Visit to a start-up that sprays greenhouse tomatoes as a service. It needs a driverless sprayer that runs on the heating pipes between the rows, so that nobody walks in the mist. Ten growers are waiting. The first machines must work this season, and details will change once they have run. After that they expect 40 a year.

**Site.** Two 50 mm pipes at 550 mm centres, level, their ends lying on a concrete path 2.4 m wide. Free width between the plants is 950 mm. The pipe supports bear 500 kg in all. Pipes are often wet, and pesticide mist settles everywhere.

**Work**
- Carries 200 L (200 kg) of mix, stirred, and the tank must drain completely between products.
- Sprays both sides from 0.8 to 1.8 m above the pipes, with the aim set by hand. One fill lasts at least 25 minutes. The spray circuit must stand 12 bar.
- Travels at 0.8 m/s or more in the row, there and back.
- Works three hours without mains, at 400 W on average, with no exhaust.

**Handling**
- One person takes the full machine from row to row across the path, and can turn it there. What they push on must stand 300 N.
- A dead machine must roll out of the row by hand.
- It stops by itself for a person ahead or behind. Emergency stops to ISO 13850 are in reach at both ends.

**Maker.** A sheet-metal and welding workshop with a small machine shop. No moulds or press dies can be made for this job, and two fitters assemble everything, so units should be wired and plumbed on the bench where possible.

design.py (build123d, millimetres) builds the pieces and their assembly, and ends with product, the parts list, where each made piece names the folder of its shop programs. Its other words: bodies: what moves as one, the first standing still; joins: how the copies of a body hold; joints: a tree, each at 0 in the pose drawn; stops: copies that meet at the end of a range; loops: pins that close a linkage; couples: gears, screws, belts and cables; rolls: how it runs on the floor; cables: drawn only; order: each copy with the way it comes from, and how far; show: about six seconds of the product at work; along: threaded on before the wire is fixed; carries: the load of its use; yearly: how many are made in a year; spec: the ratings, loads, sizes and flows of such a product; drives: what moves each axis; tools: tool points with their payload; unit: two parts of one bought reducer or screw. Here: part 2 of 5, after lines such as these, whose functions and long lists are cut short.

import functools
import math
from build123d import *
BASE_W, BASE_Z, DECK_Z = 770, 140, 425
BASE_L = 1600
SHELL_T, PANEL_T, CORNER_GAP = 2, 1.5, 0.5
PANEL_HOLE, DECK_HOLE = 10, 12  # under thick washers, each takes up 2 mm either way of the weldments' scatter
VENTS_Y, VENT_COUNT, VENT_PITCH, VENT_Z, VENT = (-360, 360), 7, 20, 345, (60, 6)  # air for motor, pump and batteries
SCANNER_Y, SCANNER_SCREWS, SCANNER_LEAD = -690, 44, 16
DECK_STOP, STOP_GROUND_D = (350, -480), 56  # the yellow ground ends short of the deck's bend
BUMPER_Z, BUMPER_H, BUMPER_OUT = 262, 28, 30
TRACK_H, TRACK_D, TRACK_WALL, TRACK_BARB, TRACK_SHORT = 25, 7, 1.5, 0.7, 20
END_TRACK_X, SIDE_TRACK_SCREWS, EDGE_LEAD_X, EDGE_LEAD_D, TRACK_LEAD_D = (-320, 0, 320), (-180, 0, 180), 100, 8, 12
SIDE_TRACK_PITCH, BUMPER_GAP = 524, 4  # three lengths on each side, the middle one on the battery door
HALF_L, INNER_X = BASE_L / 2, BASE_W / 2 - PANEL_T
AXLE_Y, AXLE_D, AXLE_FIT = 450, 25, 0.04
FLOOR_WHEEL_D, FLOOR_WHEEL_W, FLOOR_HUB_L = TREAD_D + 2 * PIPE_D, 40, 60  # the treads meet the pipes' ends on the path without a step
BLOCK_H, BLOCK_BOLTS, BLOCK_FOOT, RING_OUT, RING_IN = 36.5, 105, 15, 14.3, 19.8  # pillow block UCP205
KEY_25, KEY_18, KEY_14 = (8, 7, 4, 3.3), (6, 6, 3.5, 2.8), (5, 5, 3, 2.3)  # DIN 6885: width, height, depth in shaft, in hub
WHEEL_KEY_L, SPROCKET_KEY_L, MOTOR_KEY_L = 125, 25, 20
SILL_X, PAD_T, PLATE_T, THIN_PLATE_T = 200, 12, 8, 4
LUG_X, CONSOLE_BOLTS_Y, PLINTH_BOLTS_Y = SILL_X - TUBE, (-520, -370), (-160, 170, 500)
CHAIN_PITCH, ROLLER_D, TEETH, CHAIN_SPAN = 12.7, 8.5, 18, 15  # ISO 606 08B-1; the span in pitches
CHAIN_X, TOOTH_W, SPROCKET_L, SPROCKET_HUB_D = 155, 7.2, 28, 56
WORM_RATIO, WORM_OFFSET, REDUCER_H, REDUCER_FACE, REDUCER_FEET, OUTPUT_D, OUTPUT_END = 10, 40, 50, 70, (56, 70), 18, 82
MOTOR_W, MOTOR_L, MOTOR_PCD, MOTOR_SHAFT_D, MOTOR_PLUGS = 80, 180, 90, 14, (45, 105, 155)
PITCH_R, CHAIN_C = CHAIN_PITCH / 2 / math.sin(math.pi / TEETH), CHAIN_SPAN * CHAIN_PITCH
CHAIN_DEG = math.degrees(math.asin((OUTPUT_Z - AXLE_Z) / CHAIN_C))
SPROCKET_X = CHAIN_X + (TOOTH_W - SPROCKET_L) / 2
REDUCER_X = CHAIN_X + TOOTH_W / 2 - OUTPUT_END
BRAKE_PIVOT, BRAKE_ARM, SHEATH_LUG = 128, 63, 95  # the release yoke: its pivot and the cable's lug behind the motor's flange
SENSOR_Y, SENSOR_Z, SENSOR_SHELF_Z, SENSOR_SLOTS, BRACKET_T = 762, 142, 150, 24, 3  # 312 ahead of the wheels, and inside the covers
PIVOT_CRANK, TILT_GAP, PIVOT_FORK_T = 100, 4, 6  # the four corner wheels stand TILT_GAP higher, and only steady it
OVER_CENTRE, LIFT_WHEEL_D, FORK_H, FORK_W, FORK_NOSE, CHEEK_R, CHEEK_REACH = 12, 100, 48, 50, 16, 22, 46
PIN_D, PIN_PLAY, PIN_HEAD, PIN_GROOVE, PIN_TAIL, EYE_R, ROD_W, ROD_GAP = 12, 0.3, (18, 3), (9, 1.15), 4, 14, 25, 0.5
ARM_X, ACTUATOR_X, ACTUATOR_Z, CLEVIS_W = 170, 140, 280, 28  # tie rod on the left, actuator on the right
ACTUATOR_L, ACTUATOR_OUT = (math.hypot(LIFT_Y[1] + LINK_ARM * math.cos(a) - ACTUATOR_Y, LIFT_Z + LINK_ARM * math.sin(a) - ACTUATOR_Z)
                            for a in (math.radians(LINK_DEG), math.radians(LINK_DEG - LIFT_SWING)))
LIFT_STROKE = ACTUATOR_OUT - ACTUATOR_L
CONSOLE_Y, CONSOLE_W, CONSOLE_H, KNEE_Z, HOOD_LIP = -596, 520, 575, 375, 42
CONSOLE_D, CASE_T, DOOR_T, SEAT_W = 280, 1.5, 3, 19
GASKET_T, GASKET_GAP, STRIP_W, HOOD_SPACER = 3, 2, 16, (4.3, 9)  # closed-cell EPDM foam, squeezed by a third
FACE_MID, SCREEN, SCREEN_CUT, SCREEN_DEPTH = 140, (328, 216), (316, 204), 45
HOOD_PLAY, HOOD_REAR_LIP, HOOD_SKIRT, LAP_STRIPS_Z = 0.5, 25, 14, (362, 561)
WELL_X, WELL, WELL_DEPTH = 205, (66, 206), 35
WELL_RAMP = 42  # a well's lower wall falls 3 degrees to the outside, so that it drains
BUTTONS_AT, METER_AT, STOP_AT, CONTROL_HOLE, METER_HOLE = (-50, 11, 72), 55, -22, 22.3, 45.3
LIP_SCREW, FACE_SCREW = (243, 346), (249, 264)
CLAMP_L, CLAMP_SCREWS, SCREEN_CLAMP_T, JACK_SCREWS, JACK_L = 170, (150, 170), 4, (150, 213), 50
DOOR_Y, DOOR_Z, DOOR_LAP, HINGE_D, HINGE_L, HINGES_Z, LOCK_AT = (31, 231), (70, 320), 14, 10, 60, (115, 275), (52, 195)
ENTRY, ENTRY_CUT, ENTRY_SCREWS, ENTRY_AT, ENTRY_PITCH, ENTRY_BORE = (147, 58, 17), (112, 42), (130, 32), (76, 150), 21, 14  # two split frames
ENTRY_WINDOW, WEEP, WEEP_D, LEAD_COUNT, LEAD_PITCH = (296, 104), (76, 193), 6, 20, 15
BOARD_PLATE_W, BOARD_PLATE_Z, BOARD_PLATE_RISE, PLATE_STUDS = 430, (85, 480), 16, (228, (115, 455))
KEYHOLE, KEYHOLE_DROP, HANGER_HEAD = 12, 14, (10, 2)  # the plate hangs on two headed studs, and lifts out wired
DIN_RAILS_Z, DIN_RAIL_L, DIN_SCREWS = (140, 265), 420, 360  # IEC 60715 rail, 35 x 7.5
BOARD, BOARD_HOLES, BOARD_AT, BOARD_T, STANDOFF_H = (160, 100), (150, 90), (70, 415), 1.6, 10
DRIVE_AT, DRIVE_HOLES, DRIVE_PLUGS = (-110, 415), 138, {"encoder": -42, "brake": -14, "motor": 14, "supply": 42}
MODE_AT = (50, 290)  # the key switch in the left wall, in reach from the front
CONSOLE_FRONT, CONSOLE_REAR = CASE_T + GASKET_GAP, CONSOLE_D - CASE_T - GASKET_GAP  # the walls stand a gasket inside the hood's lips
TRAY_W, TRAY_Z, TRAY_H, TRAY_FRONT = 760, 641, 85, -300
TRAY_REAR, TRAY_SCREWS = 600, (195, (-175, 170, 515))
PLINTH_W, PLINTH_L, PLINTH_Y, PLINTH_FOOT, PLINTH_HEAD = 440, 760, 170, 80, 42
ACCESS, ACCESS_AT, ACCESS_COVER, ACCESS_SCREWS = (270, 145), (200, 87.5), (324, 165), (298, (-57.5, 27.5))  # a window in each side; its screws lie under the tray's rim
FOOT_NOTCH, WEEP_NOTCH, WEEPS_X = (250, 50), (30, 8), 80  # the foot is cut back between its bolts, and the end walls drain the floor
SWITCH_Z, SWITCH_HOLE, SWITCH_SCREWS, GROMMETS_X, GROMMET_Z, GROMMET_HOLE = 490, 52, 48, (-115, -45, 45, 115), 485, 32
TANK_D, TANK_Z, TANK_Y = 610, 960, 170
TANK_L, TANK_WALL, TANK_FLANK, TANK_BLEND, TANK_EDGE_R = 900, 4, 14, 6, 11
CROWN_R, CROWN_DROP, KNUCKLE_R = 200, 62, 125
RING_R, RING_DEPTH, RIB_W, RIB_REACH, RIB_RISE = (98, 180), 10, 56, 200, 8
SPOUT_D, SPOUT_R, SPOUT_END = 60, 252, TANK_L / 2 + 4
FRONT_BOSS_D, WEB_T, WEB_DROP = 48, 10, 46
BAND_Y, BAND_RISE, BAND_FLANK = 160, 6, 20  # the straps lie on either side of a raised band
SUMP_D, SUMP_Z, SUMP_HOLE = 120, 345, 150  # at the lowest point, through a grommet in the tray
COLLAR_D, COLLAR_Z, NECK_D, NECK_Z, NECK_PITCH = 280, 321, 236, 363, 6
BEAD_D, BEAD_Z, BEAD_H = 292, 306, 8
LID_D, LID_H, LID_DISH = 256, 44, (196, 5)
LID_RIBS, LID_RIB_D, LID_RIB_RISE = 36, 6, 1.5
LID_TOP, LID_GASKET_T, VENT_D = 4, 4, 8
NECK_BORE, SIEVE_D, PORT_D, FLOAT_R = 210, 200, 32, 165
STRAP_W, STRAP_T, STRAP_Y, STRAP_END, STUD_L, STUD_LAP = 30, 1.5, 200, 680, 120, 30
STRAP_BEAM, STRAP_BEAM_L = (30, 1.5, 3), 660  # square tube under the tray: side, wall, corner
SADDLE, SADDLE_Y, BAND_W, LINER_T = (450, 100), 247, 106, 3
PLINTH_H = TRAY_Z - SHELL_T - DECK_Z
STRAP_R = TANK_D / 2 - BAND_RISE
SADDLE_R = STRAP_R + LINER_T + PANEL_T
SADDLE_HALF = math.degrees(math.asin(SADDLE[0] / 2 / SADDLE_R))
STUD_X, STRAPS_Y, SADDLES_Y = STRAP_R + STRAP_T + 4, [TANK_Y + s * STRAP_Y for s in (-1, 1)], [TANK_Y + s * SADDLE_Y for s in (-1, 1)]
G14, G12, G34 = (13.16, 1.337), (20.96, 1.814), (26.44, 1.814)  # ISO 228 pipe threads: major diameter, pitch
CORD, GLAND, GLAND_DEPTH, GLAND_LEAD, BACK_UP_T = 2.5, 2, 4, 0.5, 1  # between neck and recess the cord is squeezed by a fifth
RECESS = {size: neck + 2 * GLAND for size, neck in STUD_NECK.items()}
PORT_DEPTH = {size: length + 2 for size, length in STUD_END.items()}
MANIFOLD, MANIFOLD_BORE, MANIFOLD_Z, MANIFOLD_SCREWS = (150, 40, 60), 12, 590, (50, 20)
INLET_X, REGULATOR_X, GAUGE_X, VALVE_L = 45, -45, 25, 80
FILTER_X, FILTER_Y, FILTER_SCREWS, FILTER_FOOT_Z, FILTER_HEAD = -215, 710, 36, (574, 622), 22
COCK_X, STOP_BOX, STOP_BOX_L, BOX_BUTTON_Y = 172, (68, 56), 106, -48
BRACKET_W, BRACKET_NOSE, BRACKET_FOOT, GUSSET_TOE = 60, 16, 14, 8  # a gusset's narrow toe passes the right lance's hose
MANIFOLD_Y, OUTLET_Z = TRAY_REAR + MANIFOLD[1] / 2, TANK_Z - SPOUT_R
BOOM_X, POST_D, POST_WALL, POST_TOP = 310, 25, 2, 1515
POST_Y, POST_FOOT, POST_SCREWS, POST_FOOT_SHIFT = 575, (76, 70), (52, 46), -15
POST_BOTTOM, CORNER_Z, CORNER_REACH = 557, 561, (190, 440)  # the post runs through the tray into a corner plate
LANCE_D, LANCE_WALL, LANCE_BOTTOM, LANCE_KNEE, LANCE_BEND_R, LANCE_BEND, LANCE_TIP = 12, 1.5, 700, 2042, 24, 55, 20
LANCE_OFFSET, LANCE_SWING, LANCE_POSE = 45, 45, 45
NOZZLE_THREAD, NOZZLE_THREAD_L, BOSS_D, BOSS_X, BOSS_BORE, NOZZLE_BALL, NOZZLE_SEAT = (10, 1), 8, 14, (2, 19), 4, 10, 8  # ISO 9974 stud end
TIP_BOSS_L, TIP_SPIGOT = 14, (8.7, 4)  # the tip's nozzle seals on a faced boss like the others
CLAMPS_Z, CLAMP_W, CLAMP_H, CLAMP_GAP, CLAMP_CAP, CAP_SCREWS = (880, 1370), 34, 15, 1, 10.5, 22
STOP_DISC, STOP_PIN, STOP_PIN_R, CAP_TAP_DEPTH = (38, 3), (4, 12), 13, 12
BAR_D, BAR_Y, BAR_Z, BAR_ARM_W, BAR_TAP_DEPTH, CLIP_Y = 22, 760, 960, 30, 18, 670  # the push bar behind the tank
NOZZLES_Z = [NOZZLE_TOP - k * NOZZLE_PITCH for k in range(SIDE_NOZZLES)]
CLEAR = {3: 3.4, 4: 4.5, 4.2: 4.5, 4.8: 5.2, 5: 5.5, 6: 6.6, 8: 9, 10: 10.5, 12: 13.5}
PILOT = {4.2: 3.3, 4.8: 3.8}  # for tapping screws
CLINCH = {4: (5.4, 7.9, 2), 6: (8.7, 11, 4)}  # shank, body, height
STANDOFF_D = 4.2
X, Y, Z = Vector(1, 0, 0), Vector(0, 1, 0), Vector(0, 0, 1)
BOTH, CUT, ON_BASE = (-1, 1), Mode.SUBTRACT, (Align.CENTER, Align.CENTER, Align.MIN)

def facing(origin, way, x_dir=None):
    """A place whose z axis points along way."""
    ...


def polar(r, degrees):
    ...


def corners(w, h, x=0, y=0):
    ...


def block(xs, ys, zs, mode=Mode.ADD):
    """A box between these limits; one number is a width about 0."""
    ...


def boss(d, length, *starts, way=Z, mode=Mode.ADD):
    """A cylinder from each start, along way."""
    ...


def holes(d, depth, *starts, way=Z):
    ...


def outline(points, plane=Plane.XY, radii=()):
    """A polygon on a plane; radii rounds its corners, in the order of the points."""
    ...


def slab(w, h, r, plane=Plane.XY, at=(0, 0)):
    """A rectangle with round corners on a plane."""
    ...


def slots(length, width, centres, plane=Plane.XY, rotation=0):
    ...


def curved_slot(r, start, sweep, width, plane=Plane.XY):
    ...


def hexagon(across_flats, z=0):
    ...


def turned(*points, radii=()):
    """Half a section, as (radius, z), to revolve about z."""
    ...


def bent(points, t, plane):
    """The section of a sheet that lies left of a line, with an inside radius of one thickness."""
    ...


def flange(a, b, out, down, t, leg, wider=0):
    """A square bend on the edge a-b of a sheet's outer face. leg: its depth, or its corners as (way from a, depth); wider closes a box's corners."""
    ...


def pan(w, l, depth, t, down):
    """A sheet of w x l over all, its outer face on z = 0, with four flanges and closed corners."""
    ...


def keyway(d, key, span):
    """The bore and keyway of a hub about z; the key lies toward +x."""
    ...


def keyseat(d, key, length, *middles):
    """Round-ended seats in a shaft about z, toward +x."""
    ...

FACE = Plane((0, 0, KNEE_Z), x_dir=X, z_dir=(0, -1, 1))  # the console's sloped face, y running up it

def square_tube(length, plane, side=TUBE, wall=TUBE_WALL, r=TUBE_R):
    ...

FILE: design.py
def track_section():
    """Of the bumper's track, as (across, outward)."""
    h, inner = TRACK_H / 2, TRACK_H / 2 - TRACK_WALL
    half = [(h, 0), (h, TRACK_D), (inner, TRACK_D), (inner - TRACK_BARB, TRACK_D - 1), (inner - TRACK_BARB, TRACK_D - TRACK_WALL), (inner, TRACK_D - TRACK_WALL), (inner, TRACK_WALL)]
    return half + [(-u, v) for u, v in half[::-1]]


END_TRACK_L, SIDE_TRACK_L = BASE_W - 2 * TRACK_SHORT, BASE_L - 2 * (TRACK_SHORT + SIDE_TRACK_PITCH)


def make_end_track():
    with BuildPart() as part:
        extrude(outline(track_section(), Plane.YZ), amount=END_TRACK_L / 2, both=True)
        holes(CLEAR[4.2], TRACK_WALL, *((u, 0) for u in END_TRACK_X))
        holes(TRACK_LEAD_D, TRACK_WALL, (EDGE_LEAD_X, 0))
    return part.part


def make_side_track():
    with BuildPart() as part:
        extrude(outline(track_section(), Plane.YZ), amount=SIDE_TRACK_L / 2, both=True)
        holes(CLEAR[4.2], TRACK_WALL, *((u, 0) for u in SIDE_TRACK_SCREWS))
    return part.part


# ---------------------------------------------------------------- console
SEAT_DROP, SEAT_SPAN, TOP_SEAT = CASE_T + GASKET_GAP, (10, 277), (206, 274)  # the flanges under the hood's gaskets
DOOR_MID, DOOR_SIZE = (sum(DOOR_Y) / 2, sum(DOOR_Z) / 2), (DOOR_Y[1] - DOOR_Y[0], DOOR_Z[1] - DOOR_Z[0])


def make_console_body():
    """Front and both sides in one sheet."""
    t, x, front = CASE_T, CONSOLE_W / 2 - 2 * CASE_T, CONSOLE_FRONT
    edge = KNEE_Z - (SEAT_DROP + 2 * t) * math.sqrt(2)
    top, back, front_top = CONSOLE_H - SEAT_DROP - 2 * t, CONSOLE_REAR - front, edge + front + 2 * t
    with BuildPart() as part:
        block(2 * x, (front, front + t), (0, front_top))
        for s in BOTH:
            add(flange((s * x, front, 0), (s * x, front, front_top), X * s, Y, t, [(0, back), (top, back), (top, top - edge - front)]))
            a, b = (FACE.from_local_coords((s * CONSOLE_W / 2, v, -SEAT_DROP - 2 * t)) for v in SEAT_SPAN)
            add(flange(a, b, FACE.z_dir, X * -s, t, SEAT_W))
            add(flange(*((s * CONSOLE_W / 2, y, top) for y in TOP_SEAT), Z, X * -s, t, SEAT_W))
            holes(CLINCH[4][0], t, FACE.from_local_coords((s * FACE_SCREW[0], FACE_SCREW[1], -SEAT_DROP)), way=-FACE.z_dir)
            holes(CLINCH[4][0], t, (s * LIP_SCREW[0], front, LIP_SCREW[1]), way=Y)
        extrude(slab(*DOOR_SIZE, 8, Plane.YZ.offset(CONSOLE_W / 2), DOOR_MID), amount=-t, mode=CUT)
        holes(CONTROL_HOLE, t, (-CONSOLE_W / 2, *MODE_AT), way=X)
    return part.part


def make_console_back():
    """Back and floor in one sheet; two weep holes drain it through the deck"""
    t, x = CASE_T, CONSOLE_W / 2 - CASE_T
    with BuildPart() as part:
        extrude(bent([(CONSOLE_FRONT + t, 0), (CONSOLE_REAR, 0), (CONSOLE_REAR, CONSOLE_H - 3 * t)], t, Plane.YZ), amount=x, both=True)
        fillet(part.edges().filter_by(Axis.Z).group_by(Axis.Y)[0], 2 * t)
        holes(DECK_HOLE, t, *((s * LUG_X, y - CONSOLE_Y) for s in BOTH for y in CONSOLE_BOLTS_Y))
        for s in BOTH:
            extrude(slab(*ENTRY_CUT, 3, at=(s * ENTRY_AT[0], ENTRY_AT[1])), amount=t, mode=CUT)
            holes(PILOT[4.8], t, *corners(*ENTRY_SCREWS, s * ENTRY_AT[0], ENTRY_AT[1]))
            holes(WEEP_D, t, (s * WEEP[0], WEEP[1]))
        holes(6, t, *((s * PLATE_STUDS[0], CONSOLE_REAR, z) for s in BOTH for z in PLATE_STUDS[1]), way=-Y)
    return part.part


HOOD_RUN, HOOD_X = CONSOLE_H - KNEE_Z, CONSOLE_W / 2 + HOOD_PLAY
HOOD_LINE = [(CONSOLE_D, CONSOLE_H - HOOD_REAR_LIP), (CONSOLE_D, CONSOLE_H), (HOOD_RUN, CONSOLE_H), (0, KNEE_Z), (0, KNEE_Z - HOOD_LIP)]


def make_console_hood():
    t = CASE_T
    with BuildPart() as part:
        extrude(bent(HOOD_LINE, t, Plane.YZ), amount=HOOD_X, both=True)
        extrude(slab(*SCREEN_CUT, 2, FACE, (0, FACE_MID)), amount=-t, mode=CUT)
        for s in BOTH:
            extrude(slab(*WELL, 2, FACE, (s * WELL_X, FACE_MID)), amount=-t, mode=CUT)
            holes(CLEAR[4], t, FACE.from_local_coords((s * FACE_SCREW[0], FACE_SCREW[1], 0)), way=-FACE.z_dir)
            holes(CLEAR[4], t, (s * LIP_SCREW[0], 0, LIP_SCREW[1]), way=Y)
    return part.part


def make_hood_cheek():
    """Welded to each edge of the hood, it laps down over the console's side"""
    low, drop = CONSOLE_H - HOOD_REAR_LIP, HOOD_REAR_LIP * math.sqrt(2)
    inner = [(HOOD_SKIRT, KNEE_Z - HOOD_LIP), (HOOD_SKIRT, KNEE_Z + HOOD_SKIRT - drop), (low - KNEE_Z + drop, low)]
    with BuildPart() as part:
        extrude(outline(HOOD_LINE + inner, Plane.YZ, (0, *[2 * CASE_T] * 3, 0, 2, 10, 10)), amount=CASE_T / 2, both=True)
    return part.part


WELL_TOP = WELL[1] / 2
WELL_FOOT = (WELL_DEPTH - CASE_T) / math.tan(math.radians(WELL_RAMP)) - WELL_TOP


def well():
    """Upper wall, floor and ramp in one strip, its underside on z = 0."""
    t = CASE_T
    extrude(bent([(WELL_TOP, WELL_DEPTH), (WELL_TOP, t), (WELL_FOOT, t), (-WELL_TOP, WELL_DEPTH)], t, Plane.YZ), amount=WELL[0] / 2, both=True)


def make_well_cheek():
    """One is welded tight to each side of a well, and to the hood."""
    t = CASE_T
    with BuildPart() as part:
        extrude(outline([(WELL_TOP + t, WELL_DEPTH), (WELL_TOP + t, 0), (WELL_FOOT - t, 0), (-WELL_TOP - 2 * t, WELL_DEPTH)], Plane.YZ, (0, 2 * t, 2 * t)), amount=t / 2, both=True)
    return part.part


def make_button_well():
    with BuildPart() as part:
        well()
        holes(CONTROL_HOLE, CASE_T, *((0, v) for v in BUTTONS_AT))
    return part.part


def make_meter_well():
    with BuildPart() as part:
        well()
        holes(METER_HOLE, CASE_T, (0, METER_AT))
        holes(CONTROL_HOLE, CASE_T, (0, STOP_AT))
    return part.part


LEGEND_T = 1


def make_stop_plate():
    """The yellow ground that ISO 13850 asks behind a stop button."""
    with BuildPart() as part:
        extrude(slab(WELL[0] - 4, WELL_TOP - WELL_FOOT - 4, 2, at=(0, (WELL_TOP + WELL_FOOT) / 2)), amount=LEGEND_T)
        holes(METER_HOLE, LEGEND_T, (0, METER_AT))
        holes(CONTROL_HOLE, LEGEND_T, (0, STOP_AT))
    return part.part


def make_deck_stop_plate():
    """The same yellow ground, under the collar of a stop button on the deck."""
    with BuildPart() as part:
        boss(STOP_GROUND_D, LEGEND_T)
        holes(CONTROL_HOLE, LEGEND_T)
    return part.part


def make_screen_clamp():
    """Screwed to the screen's back; its two jack screws bear under the hood and draw the bezel onto its gasket"""
    t, out = SCREEN_CLAMP_T, (JACK_SCREWS[1] - CLAMP_SCREWS[1]) / 2
    with BuildPart() as part:
        extrude(slab(CLAMP_L, out + 18, 4, at=(0, out / 2)), amount=-t)
        holes(CLEAR[4], t, *((s * CLAMP_SCREWS[0] / 2, 0, -t) for s in BOTH))
        holes(5, t, *((s * JACK_SCREWS[0] / 2, out, -t) for s in BOTH))
    return part.part


def make_screen_gasket():
    with BuildPart() as part:
        extrude(slab(*SCREEN, 5), amount=GASKET_T)
        extrude(slab(*SCREEN_CUT, 2), amount=GASKET_T, mode=CUT)
    return part.part


def make_service_door():
    with BuildPart() as part:
        extrude(slab(DOOR_SIZE[0] + 2 * DOOR_LAP, DOOR_SIZE[1] + 2 * DOOR_LAP, 8), amount=DOOR_T)
        holes(CONTROL_HOLE, DOOR_T, (LOCK_AT[0] - DOOR_MID[0], LOCK_AT[1] - DOOR_MID[1]))
    return part.part


def make_door_gasket():
    with BuildPart() as part:
        extrude(slab(DOOR_SIZE[0] + 22, DOOR_SIZE[1] + 22, 8), amount=GASKET_T)
        extrude(slab(DOOR_SIZE[0] + 2, DOOR_SIZE[1] + 2, 8), amount=GASKET_T, mode=CUT)
    return part.part


def plate_screws():
    """Of the two rails and the drive."""
    return [(s * DIN_SCREWS / 2, z) for z in DIN_RAILS_Z for s in BOTH], [(DRIVE_AT[0] + s * DRIVE_HOLES / 2, DRIVE_AT[1]) for s in BOTH]


def make_electrical_plate():
    """Its face on z = 0, y running up; two feet stand it off the console's back"""
    t, x, foot, rise = CASE_T, BOARD_PLATE_W / 2, PLATE_STUDS[0] + 11, BOARD_PLATE_RISE
    with BuildPart() as part:
        extrude(bent([(foot, t - rise), (x, t - rise), (x, 0), (-x, 0), (-x, t - rise), (-foot, t - rise)], t, Plane.XZ.offset(-BOARD_PLATE_Z[1])), amount=BOARD_PLATE_Z[1] - BOARD_PLATE_Z[0])
        hung = [(s * PLATE_STUDS[0], z - KEYHOLE_DROP / 2) for s in BOTH for z in PLATE_STUDS[1]]
        extrude(slots(KEYHOLE_DROP + CLEAR[6], CLEAR[6], hung, Plane.XY.offset(-rise), 90), amount=t, mode=CUT)
        holes(KEYHOLE, t, *((s * PLATE_STUDS[0], PLATE_STUDS[1][0] - KEYHOLE_DROP, -rise) for s in BOTH))
        holes(CLINCH[4][0], t, *(p for some in plate_screws() for p in some), way=-Z)
        holes(STANDOFF_D, t, *corners(*BOARD_HOLES, *BOARD_AT), way=-Z)
    return part.part


BOARD_R, BOARD_HOLE_D = 3, 3.2


def make_controller_board():
    with BuildPart() as part:
        extrude(slab(*BOARD, BOARD_R), amount=BOARD_T)
        holes(BOARD_HOLE_D, BOARD_T, *corners(*BOARD_HOLES))
    return part.part


# ---------------------------------------------------------------- plinth, tray and tank
def access_screws():
    """About a window's middle."""
    return [(s * ACCESS_SCREWS[0] / 2, v) for s in BOTH for v in ACCESS_SCREWS[1]]


def make_plinth_side():
    """Its outer face on x = 0; the isolator sits in one, the charging socket in the other.
    The right one's window lies beside pump, sump and cock, the left one's ahead of the isolator"""
    t, edge, (y0, z0), bolts = PANEL_T, PLINTH_W / 2, ACCESS_AT, [y - PLINTH_Y for y in PLINTH_BOLTS_Y]
    with BuildPart() as part:
        extrude(bent([(-PLINTH_FOOT, 0), (0, 0), (0, PLINTH_H), (-PLINTH_HEAD, PLINTH_H)], t, Plane.XZ), amount=PLINTH_L / 2, both=True)
        holes(DECK_HOLE, t, *((LUG_X - edge, y) for y in bolts))
        for a, b in zip(bolts, bolts[1:]):
            extrude(slab(2 * FOOT_NOTCH[1], FOOT_NOTCH[0], 15, at=(-PLINTH_FOOT, (a + b) / 2)), amount=t, mode=CUT)
        holes(CLINCH[6][0], t, *((TRAY_SCREWS[0] - edge, y - PLINTH_Y, PLINTH_H) for y in TRAY_SCREWS[1]), way=-Z)
        holes(SWITCH_HOLE, t, (0, 0, SWITCH_Z - DECK_Z), way=-X)
        holes(PILOT[4.2], t, *((0, y, z) for y, z in corners(SWITCH_SCREWS, SWITCH_SCREWS, y=SWITCH_Z - DECK_Z)), way=-X)
        extrude(slab(*ACCESS, 12, Plane.YZ, ACCESS_AT), amount=-t, mode=CUT)
        holes(CLINCH[6][0], t, *((0, y0 + u, z0 + v) for u, v in access_screws()), way=-X)
        for y in STRAPS_Y:
            extrude(slab(STRAP_BEAM[0] + 3, 2 * STRAP_BEAM[0] + 3, 3, Plane.YZ, (y - PLINTH_Y, PLINTH_H)), amount=-PLINTH_HEAD, mode=CUT)
    return part.part


def make_plinth_cover():
    """It swings out foot first, under the tray's rim"""
    with BuildPart() as part:
        extrude(slab(*ACCESS_COVER, 8), amount=PANEL_T)
        holes(CLEAR[6], PANEL_T, *access_screws())
    return part.part


def make_plinth_front():
    """Slots under the tray's eaves air the pump's bay, and notches at the foot drain it"""
    with BuildPart() as part:
        extrude(slab(PLINTH_W, PLINTH_H, 2 * PANEL_T, at=(0, PLINTH_H / 2)), amount=PANEL_T)
        extrude(slots(*VENT, [(x, PLINTH_H - 15) for x in GROMMETS_X]), amount=PANEL_T, mode=CUT)
        extrude(slots(*WEEP_NOTCH, [(s * WEEPS_X, 0) for s in BOTH]), amount=PANEL_T, mode=CUT)
    return part.part


def make_plinth_rear():
    with BuildPart() as part:
        add(make_plinth_front())
        holes(GROMMET_HOLE, PANEL_T, *((x, GROMMET_Z - DECK_Z) for x in GROMMETS_X))
        holes(SWITCH_HOLE, PANEL_T, (COCK_X, SWITCH_Z - DECK_Z))
        holes(PILOT[4.2], PANEL_T, *corners(SWITCH_SCREWS, SWITCH_SCREWS, COCK_X, SWITCH_Z - DECK_Z))
    return part.part


TRAY_Y = (TRAY_FRONT + TRAY_REAR) / 2


def tray_screws():
    """Into the plinth and of the posts' feet, as (x, y); of the manifold and the two brackets, as (x, z)."""
    return ([(s * TRAY_SCREWS[0], y) for s in BOTH for y in TRAY_SCREWS[1]],
            [p for s in BOTH for p in corners(*POST_SCREWS, s * BOOM_X, POST_Y + POST_FOOT_SHIFT)],
            [(s * MANIFOLD_SCREWS[0], MANIFOLD_Z + MANIFOLD_SCREWS[1]) for s in BOTH] + [(-s * FILTER_X, z) for s in BOTH for z in FILTER_FOOT_Z])


def make_tank_tray():
    t, (plinth, posts, behind) = SHELL_T, tray_screws()
    with BuildPart() as part:
        pan(TRAY_W, TRAY_REAR - TRAY_FRONT, TRAY_H, t, -Z)
        holes(CLEAR[6], t, *((x, y - TRAY_Y) for x, y in plinth), way=-Z)
        holes(CLINCH[6][0], t, *((x, y - TRAY_Y) for x, y in posts), way=-Z)
        holes(SUMP_HOLE, t, (0, TANK_Y - TRAY_Y), way=-Z)
        holes(POST_D + 1, t, *((s * BOOM_X, POST_Y - TRAY_Y) for s in BOTH), way=-Z)
        holes(CLEAR[8], t, *((s * STUD_X, y - TRAY_Y) for s in BOTH for y in STRAPS_Y), way=-Z)
        holes(CLINCH[6][0], t, *((x, TRAY_REAR - TRAY_Y, z - TRAY_Z) for x, z in behind), way=-Y)
    return part.part


def make_strap_beam():
    """Welded under the tray, beneath a saddle's web; a strap's two studs pull on it"""
    side = STRAP_BEAM[0]
    with BuildPart() as part:
        square_tube(STRAP_BEAM_L, Plane.YZ, *STRAP_BEAM)
        holes(CLEAR[8], side, *((s * STUD_X, 0, -side / 2) for s in BOTH))
    return part.part


def make_corner_plate():
    """Welded between two of the tray's flanges; it steadies the post's lower end"""
    x, y, (inner, front) = TRAY_W / 2 - SHELL_T, TRAY_REAR - SHELL_T, CORNER_REACH
    with BuildPart() as part:
        extrude(outline([(inner, y), (inner, y - 10), (x - 20, front), (x, front), (x, y)], radii=(0, 3, 3, 0, 3)), amount=SHELL_T)
        holes(POST_HOLE, SHELL_T, (BOOM_X, POST_Y))
    return part.part


def make_tank_saddle():
    """A channel whose webs are cut to the barrel; it carries the tank across to the plinth's walls"""
    t, x, y, rise = PANEL_T, SADDLE[0] / 2, SADDLE[1] / 2 - 2 * PANEL_T, TANK_Z - TRAY_Z
    with BuildPart() as part:
        block(2 * x, 2 * y, (0, t))
        for s in BOTH:
            add(flange((-x, s * y, 0), (x, s * y, 0), Y * s, Z, t, rise - math.sqrt(SADDLE_R**2 - (x - 5) ** 2)))
        holes(2 * SADDLE_R, SADDLE[1], (0, -SADDLE[1] / 2, rise), way=Y)
    return part.part


def cradle(r, t):
    """A strip under the tank's axis, of this outer radius, as long as a saddle."""
    with BuildSketch(Plane.XZ) as sketch:
        Circle(r)
        Circle(r - t, mode=CUT)
        Polygon((0, 0), polar(2 * r, -90 - SADDLE_HALF), polar(2 * r, SADDLE_HALF - 90), align=None, mode=Mode.INTERSECT)
    return sketch.sketch


def make_saddle_band():
    """Rolled, and welded onto a saddle's webs"""
    with BuildPart() as part:
        extrude(cradle(SADDLE_R, PANEL_T), amount=BAND_W / 2, both=True)
    return part.part


def make_saddle_liner():
    with BuildPart() as part:
        extrude(cradle(STRAP_R + LINER_T, LINER_T), amount=BAND_W / 2, both=True)
    return part.part


def blend(tank, lump, r):
    """Adds a lump to the tank, and rounds the seam."""
    body = tank.part
    add(lump)
    fillet(new_edges(body, lump, combined=tank.part), r)

@functools.cache
def tank_body(inset=0):
    """The tank's outer shape, or with an inset the room inside it. Its axis is y."""
    end, ring, flank = TANK_L / 2, RING_DEPTH, TANK_FLANK
    half = [(RING_R[0], end, 14), (RING_R[0] + flank, end - ring, 10), (RING_R[1] - flank, end - ring, 10), (RING_R[1], end, 14), (CROWN_R, end, 40),
            (STRAP_R, end - CROWN_DROP, KNUCKLE_R), (STRAP_R, BAND_Y + BAND_FLANK, 25), (TANK_D / 2, BAND_Y, 25)]
    half += [(u, -v, k) for u, v, k in half[::-1]]
    whole = half + [(-u, v, k) for u, v, k in half[::-1]]
    with BuildSketch(Plane.XY.rotated((0, -100, 0))) as section:
        add(outline([p[:2] for p in whole], radii=[p[2] for p in whole]))
        if inset:
            offset(amount=-inset)
        split(bisect_by=Plane.YZ)
    with BuildPart() as tank:
        revolve(section.sketch, Axis.Y)
        for s in BOTH:
            with BuildPart(mode=Mode.PRIVATE) as rib:
                extrude(slots(2 * (RIB_REACH - inset), RIB_W - 2 * inset, [(0, 0)], Plane.XZ.offset(-s * (end - 50)), 90), amount=50 + RIB_RISE - inset, dir=Y * s)
                fillet(rib.edges().group_by(Axis.Y)[-(s > 0)], TANK_EDGE_R - inset)
            blend(tank, rib.part, TANK_BLEND + inset)
        for s, d, z in ((-1, FRONT_BOSS_D, SPOUT_R), (1, SPOUT_D, SPOUT_R), (1, SPOUT_D, -SPOUT_R)):
            with BuildPart(mode=Mode.PRIVATE) as spout:
                boss(d - 2 * inset, 100 - inset, (0, s * (SPOUT_END - 100), z), way=Y * s)
                fillet(spout.edges().group_by(Axis.Y)[-(s > 0)], TANK_EDGE_R - inset)
            blend(tank, spout.part, TANK_BLEND + inset)
        with BuildPart(mode=Mode.PRIVATE) as collar:
            boss(COLLAR_D - 2 * inset, 100 - inset, (0, 0, COLLAR_Z - 100))
            fillet(collar.edges().sort_by(Axis.Z)[-1], TANK_EDGE_R - inset)
        blend(tank, collar.part, 4 + inset)
        with BuildPart(mode=Mode.PRIVATE) as sump:
            boss(SUMP_D - 2 * inset, 100, (0, 0, inset - SUMP_Z))
            fillet(sump.edges().sort_by(Axis.Z)[0], TANK_EDGE_R - inset)
        blend(tank, sump.part, TANK_BLEND + inset)
    return tank.part


TANK_PORTS = [((0, 0, -SUMP_Z), -Z), ((0, TANK_L / 2 + RIB_RISE, -FLOAT_R), Y), ((0, SPOUT_END, -SPOUT_R), Y)]  # outlet, float switch, return
NECK_RELIEF, NECK_CHAMFER = 12, 2.5


def make_tank():
    """A blow-moulded drum as sold, its neck and thread moulded in; the ledge in its mouth carries the sieve."""
    r, core, bore, web = NECK_D / 2, NECK_D / 2 - 4, NECK_BORE / 2, SPOUT_R - FRONT_BOSS_D / 2 + 4
    with BuildPart() as part:
        add(tank_body())
        revolve(turned((0, BEAD_Z - BEAD_H), (BEAD_D / 2, BEAD_Z - BEAD_H), (BEAD_D / 2, BEAD_Z), (0, BEAD_Z), radii=(0, 3, 3)))
        extrude(outline([(60 - SPOUT_END, web), (TANK_EDGE_R - SPOUT_END, web), (TANK_EDGE_R + 8 - SPOUT_END, SPOUT_R - WEB_DROP), (60 - SPOUT_END, SPOUT_R - WEB_DROP)], Plane.YZ), amount=WEB_T / 2, both=True)
        add(tank_body(TANK_WALL), mode=CUT)
        revolve(turned((bore, COLLAR_Z), (core, COLLAR_Z), (core, COLLAR_Z + NECK_RELIEF), (r, COLLAR_Z + NECK_RELIEF), (r, NECK_Z - NECK_CHAMFER), (core + 2, NECK_Z), (bore, NECK_Z)))
        holes(SIEVE_D, TANK_WALL + 1, (0, 0, COLLAR_Z), way=-Z)
        for start, way in TANK_PORTS:
            holes(PORT_D, TANK_WALL + 1, start, way=-way)
    return part.part


LID_RELIEF, LID_R, LID_LEAD = 8, 7, 5


def make_tank_lid():
    """The drum's moulded cap, its top on z = 0: a dished crown, ribs to grip, and a hole for the vent valve. Its thread has 1 mm of play"""
    r, bore, t, (dish, deep) = LID_D / 2 - LID_RIB_RISE, NECK_D / 2, LID_TOP, (LID_DISH[0] / 2, LID_DISH[1])
    with BuildPart() as part:
        revolve(turned((VENT_D / 2, -deep), (dish - deep, -deep), (dish, 0), (r, 0), (r, -LID_H), (bore + 1, -LID_H), (bore, LID_LEAD - LID_H), (bore, -t),
                       (dish + 2, -t), (dish + 2 - deep, -deep - t), (VENT_D / 2, -deep - t), radii=(0, 3, 3, LID_R)))
        with PolarLocations((LID_D - LID_RIB_D) / 2, LID_RIBS), Locations((0, 0, -LID_H)):
            Cylinder(LID_RIB_D / 2, LID_H - LID_R - 1, align=ON_BASE)
    return part.part


def make_lid_gasket():
    """Closed-cell polyethylene foam"""
    with BuildPart() as part:
        boss(NECK_D - 0.2, LID_GASKET_T)
        holes(NECK_BORE, LID_GASKET_T)
    return part.part


def make_tank_strap():
    drop = TANK_Z - STRAP_END
    with BuildPart() as part:
        with BuildSketch(Plane.XZ):
            for r, mode in ((STRAP_R + STRAP_T, Mode.ADD), (STRAP_R, CUT)):
                Circle(r, mode=mode)
                Rectangle(2 * r, drop, align=(Align.CENTER, Align.MAX), mode=mode)
            with Locations((0, -drop)):
                Rectangle(2 * TANK_D, drop, align=(Align.CENTER, Align.MAX), mode=CUT)
        extrude(amount=STRAP_W / 2, both=True)
    return part.part


# ---------------------------------------------------------------- liquid circuit
def gland(size, start, way):
    """The recess at a port's mouth, with a lead-in for the O-ring."""
    r, lead = RECESS[size] / 2, GLAND_LEAD
    with BuildPart(mode=Mode.PRIVATE) as recess:
        revolve(turned((0, 0), (r + lead, 0), (r, lead), (r, GLAND_DEPTH), (0, GLAND_DEPTH)))
    add(facing(start, way) * recess.part, mode=CUT)


def make_manifold():
    """About its bore; a valve at each end, gauge and regulator behind, the inlet underneath."""
    (length, depth, height), reach = MANIFOLD, PORT_DEPTH[G12] + 4
    with BuildPart() as part:
        block(length, depth, height)
        holes(MANIFOLD_BORE, length, (-length / 2, 0, 0), way=X)
        for s in BOTH:
            holes(G12[0], PORT_DEPTH[G12], (s * length / 2, 0, 0), way=X * -s)
            holes(19, reach, (s * length / 2, 0, 0), way=X * -s)
            gland(G12, (s * length / 2, 0, 0), X * -s)
            holes(CLEAR[6], depth, (s * MANIFOLD_SCREWS[0], -depth / 2, MANIFOLD_SCREWS[1]), way=Y)
        for start, way, deep in (((GAUGE_X, depth / 2, 0), -Y, depth / 2 - 2), ((REGULATOR_X, depth / 2, 0), -Y, depth / 2 - 2), ((INLET_X, 0, -height / 2), Z, height / 2 - 2)):
            holes(G14[0], PORT_DEPTH[G14], start, way=way)
            holes(11.8, deep, start, way=way)
            gland(G14, start, way)
    return part.part


SHELF_Z, SHELF_REACH = OUTLET_Z + FILTER_HEAD, FILTER_Y - TRAY_REAR


def make_filter_bracket():
    """Its leg lies on the tray's rear flange, at y = 0. The left one carries the filter, the right one a stop button."""
    t = BRACKET_T
    with BuildPart() as part:
        extrude(bent([(SHELF_REACH + BRACKET_NOSE, SHELF_Z + t), (0, SHELF_Z + t), (0, FILTER_FOOT_Z[0] - BRACKET_FOOT)], t, Plane.YZ), amount=BRACKET_W / 2, both=True)
        holes(CLEAR[6], t, *((s * FILTER_SCREWS / 2, SHELF_REACH, SHELF_Z) for s in BOTH))
        holes(CLEAR[6], t, *((0, 0, z) for z in FILTER_FOOT_Z), way=Y)
    return part.part


def make_bracket_gusset():
    """One is welded inside each edge of the right bracket, against a blow on the stop button."""
    t, toe, nose, foot = BRACKET_T, GUSSET_TOE, SHELF_REACH + BRACKET_NOSE - 4, FILTER_FOOT_Z[0] - BRACKET_FOOT + 4
    points = [(t, foot), (t + toe, foot), (t + toe, MANIFOLD_Z + 8), (50, SHELF_Z - 50), (nose, SHELF_Z - toe), (nose, SHELF_Z), (t + 5, SHELF_Z), (t, SHELF_Z - 5)]
    with BuildPart() as part:
        extrude(outline(points, Plane.YZ, (0, 3, 20, 40, 3)), amount=t / 2, both=True)
    return part.part


# ---------------------------------------------------------------- booms
POST_L, POST_HOLE = POST_TOP - POST_BOTTOM - 3, POST_D + 0.25


def make_boom_post():
    with BuildPart() as part:
        boss(POST_D, POST_L)
        holes(POST_D - 2 * POST_WALL, POST_L)
    return part.part


def make_post_foot():
    with BuildPart() as part:
        extrude(slab(*POST_FOOT, 6, at=(0, POST_FOOT_SHIFT)), amount=PLATE_T)
        holes(POST_HOLE, PLATE_T)
        holes(CLEAR[6] + 1.4, PLATE_T, *corners(*POST_SCREWS, y=POST_FOOT_SHIFT))
    return part.part


BAR_L = 2 * (BOOM_X - POST_D / 2 - PLATE_T)


def make_bar_arm():
    """Welded to the inner side of a post, whose axis is z. The right one carries the drain hose's clip"""
    reach = BAR_Y - POST_Y
    with BuildPart() as part:
        extrude(slots(reach + BAR_ARM_W, BAR_ARM_W, [(reach / 2, 0)], Plane.YZ), amount=PLATE_T / 2, both=True)
        holes(CLEAR[8], PLATE_T, (-PLATE_T / 2, reach, 0), way=X)
        holes(6, PLATE_T, (-PLATE_T / 2, CLIP_Y - POST_Y, 0), way=X)
    return part.part


def make_push_bar():
    with BuildPart() as part:
        boss(BAR_D, BAR_L, (-BAR_L / 2, 0, 0), way=X)
        for s in BOTH:
            holes(8, BAR_TAP_DEPTH, (s * BAR_L / 2, 0, 0), way=X * -s)
            holes(6.8, BAR_TAP_DEPTH + 4, (s * BAR_L / 2, 0, 0), way=X * -s)
    return part.part


CLAMP_FACE = LANCE_OFFSET - CLAMP_GAP / 2


def clamp_blank():
    with BuildPart() as part:
        boss(CLAMP_W, CLAMP_H)
        block(CLAMP_W, (0, CLAMP_FACE), (0, CLAMP_H))
        holes(POST_HOLE, CLAMP_H)
        holes(LANCE_D, CLAMP_H, (0, LANCE_OFFSET))
    return part.part


def make_clamp_block():
    """Welded round the post; the lance lies in its groove, a gap short of the cap."""
    with BuildPart() as part:
        add(clamp_blank())
        holes(STOP_PIN[0], CLAMP_H, (0, LANCE_OFFSET - STOP_PIN_R))
        for d, depth in ((5, CAP_TAP_DEPTH), (4.2, CAP_TAP_DEPTH + 2)):
            holes(d, depth, *((s * CAP_SCREWS / 2, CLAMP_FACE, CLAMP_H / 2) for s in BOTH), way=-Y)
    return part.part


def make_clamp_cap():
    """About the lance's axis"""
    with BuildPart() as part:
        block(CLAMP_W, (CLAMP_GAP / 2, CLAMP_CAP), (0, CLAMP_H))
        holes(LANCE_D, CLAMP_H)
        holes(CLEAR[5], CLAMP_CAP, *((s * CAP_SCREWS / 2, 0, CLAMP_H / 2) for s in BOTH), way=Y)
    return part.part


TIP_WAY = Vector(polar(1, 90 - LANCE_BEND)[0], 0, polar(1, 90 - LANCE_BEND)[1])
BEND_END = Vector(LANCE_BEND_R - polar(LANCE_BEND_R, LANCE_BEND)[0], 0, LANCE_KNEE - LANCE_BOTTOM + polar(LANCE_BEND_R, LANCE_BEND)[1])
LANCE_END = BEND_END + TIP_WAY * LANCE_TIP


def make_lance():
    """Its inlet on z = 0, its nozzles toward +x."""
    knee = (0, 0, LANCE_KNEE - LANCE_BOTTOM)
    with BuildPart() as part:
        with BuildLine():
            Line((0, 0, 0), knee)
            TangentArc(knee, BEND_END, tangent=Z)
            Line(BEND_END, LANCE_END)
        with BuildSketch():
            Circle(LANCE_D / 2)
            Circle(LANCE_D / 2 - LANCE_WALL, mode=CUT)
        sweep()
        holes(BOSS_BORE, LANCE_D, *((0, 0, z - LANCE_BOTTOM) for z in NOZZLES_Z), way=X)
    return part.part


def nozzle_port(top):
    holes(NOZZLE_THREAD[0], NOZZLE_THREAD_L + 1, (0, 0, top), way=-Z)
    holes(NOZZLE_THREAD[0] - NOZZLE_THREAD[1], NOZZLE_THREAD_L + 3, (0, 0, top), way=-Z)
    holes(BOSS_BORE, top + TIP_SPIGOT[1], (0, 0, top), way=-Z)


def make_nozzle_boss():
    """Saddled onto the lance, whose axis is x."""
    with BuildPart() as part:
        boss(BOSS_D, BOSS_X[1] - BOSS_X[0], (0, 0, BOSS_X[0]))
        holes(LANCE_D, BOSS_D, (-BOSS_D / 2, 0, 0), way=X)
        nozzle_port(BOSS_X[1])
    return part.part


def make_tip_boss():
    """Its spigot centres it in the lance's end, at z = 0, where it is welded all round."""
    with BuildPart() as part:
        boss(BOSS_D, TIP_BOSS_L)
        boss(*TIP_SPIGOT, way=-Z)
        nozzle_port(TIP_BOSS_L)
    return part.part


def make_lance_stop():
    """Carries the lance on the lower clamp, whose pin runs in the slot"""
    with BuildPart() as part:
        boss(*STOP_DISC)
        holes(LANCE_D + 0.2, STOP_DISC[1])
        extrude(curved_slot(STOP_PIN_R, -90 - LANCE_SWING, 2 * LANCE_SWING, STOP_PIN[0] + 0.2), amount=STOP_DISC[1], mode=CUT)
    return part.part


# ---------------------------------------------------------------- standard parts
def shank(d, length):
    revolve(turned((0, 0), (d / 2, 0), (d / 2, 0.6 - length), (d / 2 - 0.6, -length), (0, -length)))


@functools.cache
def cap_screw(d, length):
    head, key = {5: (8.5, 4), 6: (10, 5), 8: (13, 6)}[d]
    with BuildPart() as part:
        shank(d, length)
        revolve(turned((0, 0), (head / 2, 0), (head / 2, 0.9 * d), (head / 2 - 0.1 * d, d), (0, d)))
        extrude(hexagon(key, d), amount=-0.55 * d, mode=CUT)
    return part.part


@functools.cache
def button_screw(d, length):
    head, high, key = {4: (7.6, 2.2, 2.5), 6: (10.5, 3.3, 4), 8: (14, 4.4, 5)}[d]
    with BuildPart() as part:
        shank(d, length)
        revolve(turned((0, 0), (head / 2, 0), (head / 2, 0.2 * high), (0.42 * head, 0.55 * high), (0.25 * head, high), (0, high)))
        extrude(hexagon(key, high), amount=-0.6 * high, mode=CUT)
    return part.part


@functools.cache
def pan_screw(d, length):
    head, high = {3: (5.6, 2.4), 4: (8, 3.1), 4.2: (8, 3.5), 4.8: (9.1, 4)}[d]
    with BuildPart() as part:
        shank(d, length)
        revolve(turned((0, 0), (head / 2, 0), (head / 2, 0.5 * high), (0.3 * head, high), (0, high)))
        block(0.5 * head, 0.12 * head, (0.5 * high, high), CUT)
        block(0.12 * head, 0.5 * head, (0.5 * high, high), CUT)
    return part.part


HEX = {5: (8, 3.5, 4.7, 6), 6: (10, 4, 5.2, 7), 8: (13, 5.3, 6.8, 9.2), 10: (16, 6.4, 8.4, 11.4), 12: (18, 7.5, 10.8, 13.8)}  # flats, head, nut, lock nut
WIDE_WASHER, WEDGE_WASHER = {6: (6.4, 18, 1.6), 8: (8.4, 24, 2)}, (8.7, 13.5, 2.5)
THICK_WASHER = {6: (6.4, 17, 3), 8: (8.4, 21, 4)}
WASHER = {6: (6.4, 12, 1.6), 8: (8.4, 16, 1.6), 12: (13, 24, 2.5)}


@functools.cache
def hex_bolt(d, length):
    with BuildPart() as part:
        shank(d, length)
        extrude(hexagon(HEX[d][0]), amount=HEX[d][1])
    return part.part


@functools.cache
def set_screw(d, length):
    with BuildPart() as part:
        shank(d, length)
        extrude(hexagon(d / 2), amount=-d / 2, mode=CUT)
    return part.part


@functools.cache
def lock_nut(d):
    flats, _, nut, high = HEX[d]
    with BuildPart() as part:
        extrude(hexagon(flats), amount=nut)
        boss(0.88 * flats, high)
        holes(d, high)
    return part.part


@functools.cache
def ring(bore, outside, high):
    with BuildPart() as part:
        boss(outside, high)
        holes(bore, high)
    return part.part


@functools.cache
def pin(d, length, way=1):
    with BuildPart() as part:
        boss(d, length, way=Z * way)
    return part.part


@functools.cache
def clinch_nut(d):
    shank_d, body, high = CLINCH[d]
    with BuildPart() as part:
        boss(body, high)
        boss(shank_d, 0.9, way=-Z)
        holes(d, high + 0.9, (0, 0, -0.9))
    return part.part


@functools.cache
def e_clip():
    with BuildPart() as part:
        boss(18.5, 1.1)
        holes(PIN_GROOVE[0], 1.1)
        block((0, 10), 7.6, (0, 1.1), CUT)
    return part.part


@functools.cache
def key(size, length):
    """It lies along z, its underside on x = 0."""
    with BuildPart() as part:
        extrude(slots(length, size[0], [(0, 0)], Plane.YZ, 90), amount=size[1])
    return part.part


@functools.cache
def thin_nut(d, flats, high):
    with BuildPart() as part:
        extrude(hexagon(flats), amount=high)
        holes(d, high)
    return part.part


# ---------------------------------------------------------------- bought units: running gear and drive
RING_D, RING_SCREW_Z = 34, -15


def make_pillow_block():
    """Its foot toward +y."""
    with BuildPart() as part:
        boss(68, 22, (0, 0, -11))
        extrude(outline([(-30, 10), (30, 10), (39, BLOCK_H - BLOCK_FOOT), (-39, BLOCK_H - BLOCK_FOOT)]), amount=8, both=True)
        extrude(slab(140, 38, 8, Plane.XZ.offset(-BLOCK_H)), amount=BLOCK_FOOT)
        holes(CLEAR[12], BLOCK_FOOT, *((s * BLOCK_BOLTS / 2, BLOCK_H, 0) for s in BOTH), way=-Y)
        holes(RING_D + 0.1, 22, (0, 0, -11))
        holes(RING_D + 4.1, 8.1, (0, 0, -4.05))
    return part.part


def make_bearing_ring():
    with BuildPart() as part:
        boss(RING_D, RING_IN + RING_OUT, (0, 0, -RING_IN))
        boss(RING_D + 4, 8, (0, 0, -4))
        holes(AXLE_D, RING_IN + RING_OUT, (0, 0, -RING_IN))
        holes(6, RING_D, (0, 0, RING_SCREW_Z), way=-Y)
    return part.part


def make_floor_wheel():
    r, w, hub = FLOOR_WHEEL_D / 2, FLOOR_WHEEL_W / 2, FLOOR_HUB_L / 2
    half = [(0, hub), (26, hub), (26, 5), (r - 22, 5), (r - 20, w), (r, w)]
    with BuildPart() as part:
        revolve(turned(*half, *((u, -v) for u, v in half[::-1]), radii=(0, 0, 0, 0, 0, 5, 5)))
        keyway(AXLE_D, KEY_25, (-hub, hub))
        holes(36, 10, *((*polar(57, 60 * k), -5) for k in range(6)))
    return part.part


def sprocket(bore, key_size):
    """Its teeth about z = 0, its hub toward -z."""
    seat, span = ROLLER_D / 2 + 0.05, (TOOTH_W / 2 - SPROCKET_L, TOOTH_W / 2)
    with BuildPart() as part:
        with BuildSketch():
            Circle(PITCH_R + 2.7)
            with PolarLocations(PITCH_R, TEETH, CHAIN_DEG + 90):
                Circle(seat, mode=CUT)
                Polygon((-1.8, -3.9), (4, -5.8), (4, 5.8), (-1.8, 3.9), align=None, mode=CUT)
        extrude(amount=TOOTH_W / 2, both=True)
        boss(SPROCKET_HUB_D, SPROCKET_L, (0, 0, span[0]))
        keyway(bore, key_size, span)
        holes(6, SPROCKET_HUB_D / 2, (0, 0, SPROCKET_SCREW_Z), way=X)
    return part.part


SPROCKET_SCREW_Z = -16


def make_chain():
    """x runs from the axle to the reducer."""
    turn = [polar(PITCH_R, 90 + k * 360 / TEETH) for k in range(TEETH // 2)] + [(k * CHAIN_PITCH, -PITCH_R) for k in range(CHAIN_SPAN)]
    rollers = turn + [(CHAIN_C - u, -v) for u, v in turn]
    with BuildSketch() as plates:
        with Locations((CHAIN_C / 2, 0)):
            SlotCenterToCenter(CHAIN_C, 2 * PITCH_R + 8)
            SlotCenterToCenter(CHAIN_C, 2 * PITCH_R - 8, mode=CUT)
        with Locations(*rollers):
            Circle(5.9)
    with BuildPart() as part:
        boss(ROLLER_D, 7.8, *((u, v, -3.9) for u, v in rollers))
        for z in (-7, 3.9):
            extrude(Pos(0, 0, z) * plates.sketch, amount=3.1)
    return part.part


MOTOR_BOLTS = [polar(MOTOR_PCD / 2, 45 + 90 * k) for k in range(4)]
MOTOR_FLANGE_T, MOTOR_KEY_Z, WORM_D, WORM_WHEEL_D = 8, 18, 26, 53


def make_reducer_case():
    """About the output's axis, which is x; the motor's flange toward -y."""
    worm = Vector(0, -REDUCER_FACE, WORM_OFFSET)
    with BuildPart() as part:
        extrude(slab(100, 121.5, 8, Plane.YZ, (0, 121.5 / 2 - REDUCER_H)), amount=35.5, both=True)
        for z in (-26, 50, 60):
            for s in BOTH:
                block((s * 32, s * 36), 84, (z, z + 5), CUT)
        boss(62, 75, (-37.5, 0, 0), way=X)
        boss(60, 24, worm, way=Y)
        extrude(slab(MOTOR_W, MOTOR_W, 6, Plane.XZ.offset(REDUCER_FACE), (0, WORM_OFFSET)), amount=-12)
        holes(70, 3.5, worm, way=Y)
        holes(WORM_D + 0.1, 110, worm, way=Y)
        holes(WORM_D + 6.1, 8.1, worm + Y * 11.95, way=Y)
        holes(WORM_WHEEL_D + 1.5, 24.1, (-12.05, 0, 0), way=X)
        holes(30.1, 75, (-37.5, 0, 0), way=X)
        holes(5, 12, *(worm + (u, 0, v) for u, v in MOTOR_BOLTS), way=Y)
        holes(8, 14, *((u, v, -REDUCER_H) for u, v in corners(*REDUCER_FEET)))
    return part.part


def make_reducer_worm():
    """z runs from the motor's flange."""
    with BuildPart() as part:
        boss(WORM_D, 104, (0, 0, 5))
        boss(WORM_D + 6, 8, (0, 0, 12))
        keyway(MOTOR_SHAFT_D, KEY_14, (5, 32))
    return part.part


def make_reducer_output():
    with BuildPart() as part:
        boss(WORM_WHEEL_D, 24, (0, 0, -12))
        boss(30, 81, (0, 0, -39))
        boss(OUTPUT_D - AXLE_FIT, OUTPUT_END)
        keyseat(OUTPUT_D, KEY_18, SPROCKET_KEY_L, SPROCKET_X - REDUCER_X)
    return part.part


def make_motor_case():
    """Flange, stator, brake and encoder cap, one behind the other; three plugs on its side, and a lug for the release cable on top."""
    with BuildPart() as part:
        extrude(slab(MOTOR_W, MOTOR_W, 6), amount=-MOTOR_FLANGE_T)
        for z0, z1, w in ((MOTOR_FLANGE_T, 95, MOTOR_W), (95, 140, MOTOR_W - 2), (140, MOTOR_L, MOTOR_W - 8)):
            block(w, 48, (-z0, -z1))
            block(48, w, (-z0, -z1))
            boss(w - 4, z1 - z0, (0, 0, -z1))
        boss(69.96, 3)
        boss(18, 22, *((8 - MOTOR_W / 2, 0, -z) for z in MOTOR_PLUGS), way=-X)
        block(12, (-BRAKE_ARM - 5, 0), (-SHEATH_LUG, 4 - SHEATH_LUG))
        holes(5, 4, (0, -BRAKE_ARM, -SHEATH_LUG))
        for s in BOTH:
            holes(6.1, 8, (s * MOTOR_W / 2, 0, -BRAKE_PIVOT), way=X * -s)
        holes(CLEAR[5], MOTOR_FLANGE_T, *MOTOR_BOLTS, way=-Z)
        holes(MOTOR_SHAFT_D + 0.1, 164, (0, 0, 3), way=-Z)
        holes(42.2, 60.1, (0, 0, -80.05))
    return part.part


def make_motor_rotor():
    with BuildPart() as part:
        boss(MOTOR_SHAFT_D - 0.02, 190, (0, 0, -160))
        boss(42, 60, (0, 0, -80))
        keyseat(MOTOR_SHAFT_D, KEY_14, MOTOR_KEY_L, MOTOR_KEY_Z)
    return part.part


def make_brake_yoke():
    """The brake's hand release, about its pivot; the brake's own springs bring it back."""
    x = MOTOR_W / 2 - 0.8
    with BuildPart() as part:
        block(2 * x + 8, (-x - 8, 6), 10)
        block(2 * x, (-x - 4, 6), 10, CUT)
        block(10, (-BRAKE_ARM - 5, -x - 4), 4)
        for s in BOTH:
            boss(6, 6, (s * x, 0, 0), way=X * -s)
    return part.part


CLEVIS_R, PISTON, PISTON_AT, GUIDE_L, RAM_D, MOTOR_OFFSET = EYE_R + 2, (34, 15), 60, 30, 28, 56


def clevis(z, reach):
    """An eye at z, slotted for a plate; reach is how far its root lies along z."""
    boss(2 * CLEVIS_R, CLEVIS_W, (-CLEVIS_W / 2, 0, z), way=X)
    block(CLEVIS_W, RAM_D, (z, z + reach + math.copysign(8, reach)))
    block(PLATE_T + 2 * PIN_PLAY, 2 * CLEVIS_R, (z - math.copysign(CLEVIS_R, reach), z + reach), CUT)
    holes(PIN_D + 0.1, CLEVIS_W, (-CLEVIS_W / 2, 0, z), way=X)


def make_actuator_case():
    """From its rear eye along z: gearbox, tube, and the motor on top."""
    root, chamber = 24, PISTON[1] + LIFT_STROKE
    with BuildPart() as part:
        clevis(0, root)
        extrude(slab(64, MOTOR_OFFSET + 56, 14, Plane.XY.offset(root), (0, -MOTOR_OFFSET / 2 - 4)), amount=56)
        boss(46, PISTON_AT + chamber + GUIDE_L - root, (0, 0, root))
        boss(60, 190, (0, -MOTOR_OFFSET, root))
        holes(PISTON[0] + 0.1, chamber, (0, 0, PISTON_AT))
        holes(RAM_D + 0.1, chamber + GUIDE_L, (0, 0, PISTON_AT))
    return part.part


def make_actuator_rod():
    """Drawn in; its nut meets the ends of the tube just past the end switches"""
    with BuildPart() as part:
        boss(*PISTON, (0, 0, PISTON_AT))
        boss(RAM_D, ACTUATOR_L - PISTON_AT - 46, (0, 0, PISTON_AT))
        clevis(ACTUATOR_L, -44)
    return part.part


def fork_wheel(fork_t, web):
    r, hub = LIFT_WHEEL_D / 2, FORK_H / 2 - fork_t - 0.25
    half = [(5.1, hub), (13, hub), (13, web / 2), (r - 14, web / 2), (r - 12, 15), (r, 15)]
    revolve(turned(*half, *((u, -v) for u, v in half[::-1]), radii=(0, 0, 0, 0, 0, 8, 8)))


def make_lift_wheel():
    with BuildPart() as part:
        fork_wheel(THIN_PLATE_T, 10)
    return part.part


def make_pivot_wheel():
    with BuildPart() as part:
        fork_wheel(PIVOT_FORK_T, 16)
    return part.part


@functools.cache
def round_plug(d, wall):
    with BuildPart() as part:
        boss(d, 3)
        boss(d - 2 * wall + 0.08, 12, way=-Z)
    return part.part


def square_plug(side, wall, r):
    with BuildPart() as part:
        extrude(slab(side, side, r), amount=3)
        extrude(slab(side - 2 * wall, side - 2 * wall, r - wall), amount=-12)
    return part.part


# ---------------------------------------------------------------- bought units: sensors and controls
SCANNER_H, SENSOR_L = 42, 70


def make_scanner_base():
    with BuildPart() as part:
        revolve(turned((0, 0), (31, 0), (31, 6), (33, 8), (33, SCANNER_H), (0, SCANNER_H)))
        holes(4, 8, *((s * SCANNER_SCREWS / 2, 0) for s in BOTH))
    return part.part


def make_scanner_head():
    with BuildPart() as part:
        revolve(turned((0, 0), (35, 0), (35, 30), (0, 30), radii=(0, 0, 4)))
    return part.part


def bumper_section(plane):
    """Hollow, its foot clipped into a track."""
    foot, neck, h = TRACK_H / 2 - TRACK_WALL - 0.1, TRACK_H / 2 - TRACK_WALL - TRACK_BARB - 0.1, BUMPER_H / 2
    half = [(5.2, 4.6), (TRACK_WALL, 4.6), (TRACK_WALL, foot), (TRACK_D - TRACK_WALL, foot), (TRACK_D - TRACK_WALL, neck), (TRACK_D, neck), (TRACK_D, h), (BUMPER_OUT, h)]
    with BuildSketch(plane) as sketch:
        add(outline(half + [(u, -v) for u, v in half[::-1]], radii=[0] * 7 + [12, 12]))
        with Locations((18.5, 0)):
            Circle(8, mode=CUT)
    return sketch.sketch


def make_safety_edge():
    """A switching profile round one end of the base, as far as the battery doors."""
    x, y = BASE_W / 2, HALF_L - (SIDE_TRACK_PITCH + BUMPER_GAP) / 2
    with BuildPart() as part:
        with BuildLine():
            FilletPolyline((x, y), (x, 0), (-x, 0), (-x, y), radius=2)
        sweep(bumper_section(Plane((x, y, 0), x_dir=X, z_dir=-Y)))
    return part.part


def make_door_bumper():
    """The same profile, without its switch."""
    with BuildPart() as part:
        extrude(bumper_section(Plane((0, 0, 0), x_dir=Z, z_dir=X)), amount=(SIDE_TRACK_PITCH - BUMPER_GAP) / 2, both=True)
    return part.part


GLASS = (SCREEN[0] - 14, SCREEN[1] - 18)


def make_screen_case():
    with BuildPart() as part:
        extrude(slab(*SCREEN, 5), amount=4)
        extrude(slab(SCREEN_CUT[0] - 2, SCREEN_CUT[1] - 2, 4), amount=-SCREEN_DEPTH)
        block(GLASS[0] + 2.4, GLASS[1] + 2.4, (1, 4), CUT)
        holes(4, 7, *((u, v, -SCREEN_DEPTH) for u, v in corners(*CLAMP_SCREWS)))
    return part.part


def make_screen_glass():
    with BuildPart() as part:
        block(*GLASS, (1, 3))
    return part.part


CONTROL_THREAD, CONTROL_BACK, METER_THREAD, METER_BACK = (22, 1), 40, (45, 1.5), 30


def control_barrel():
    boss(CONTROL_THREAD[0], 18, way=-Z)
    boss(18, CONTROL_BACK, way=-Z)


def button_head():
    revolve(turned((0, 0), (13.5, 0), (13.5, 3), (11, 5), (9.5, 5), (9.5, 3), (9, 3), (9, 8), (0, 8)))


def make_push_button():
    with BuildPart() as part:
        control_barrel()
        button_head()
    return part.part


def make_stop_body():
    with BuildPart() as part:
        control_barrel()
        revolve(turned((0, 0), (22, 0), (22, 3), (16, 8), (0, 8)))
    return part.part


def make_stop_mushroom():
    with BuildPart() as part:
        revolve(turned((0, 8), (14, 8), (14, 20), (21, 22), (21, 34), (0, 38), radii=(0, 0, 0, 0, 6)))
    return part.part
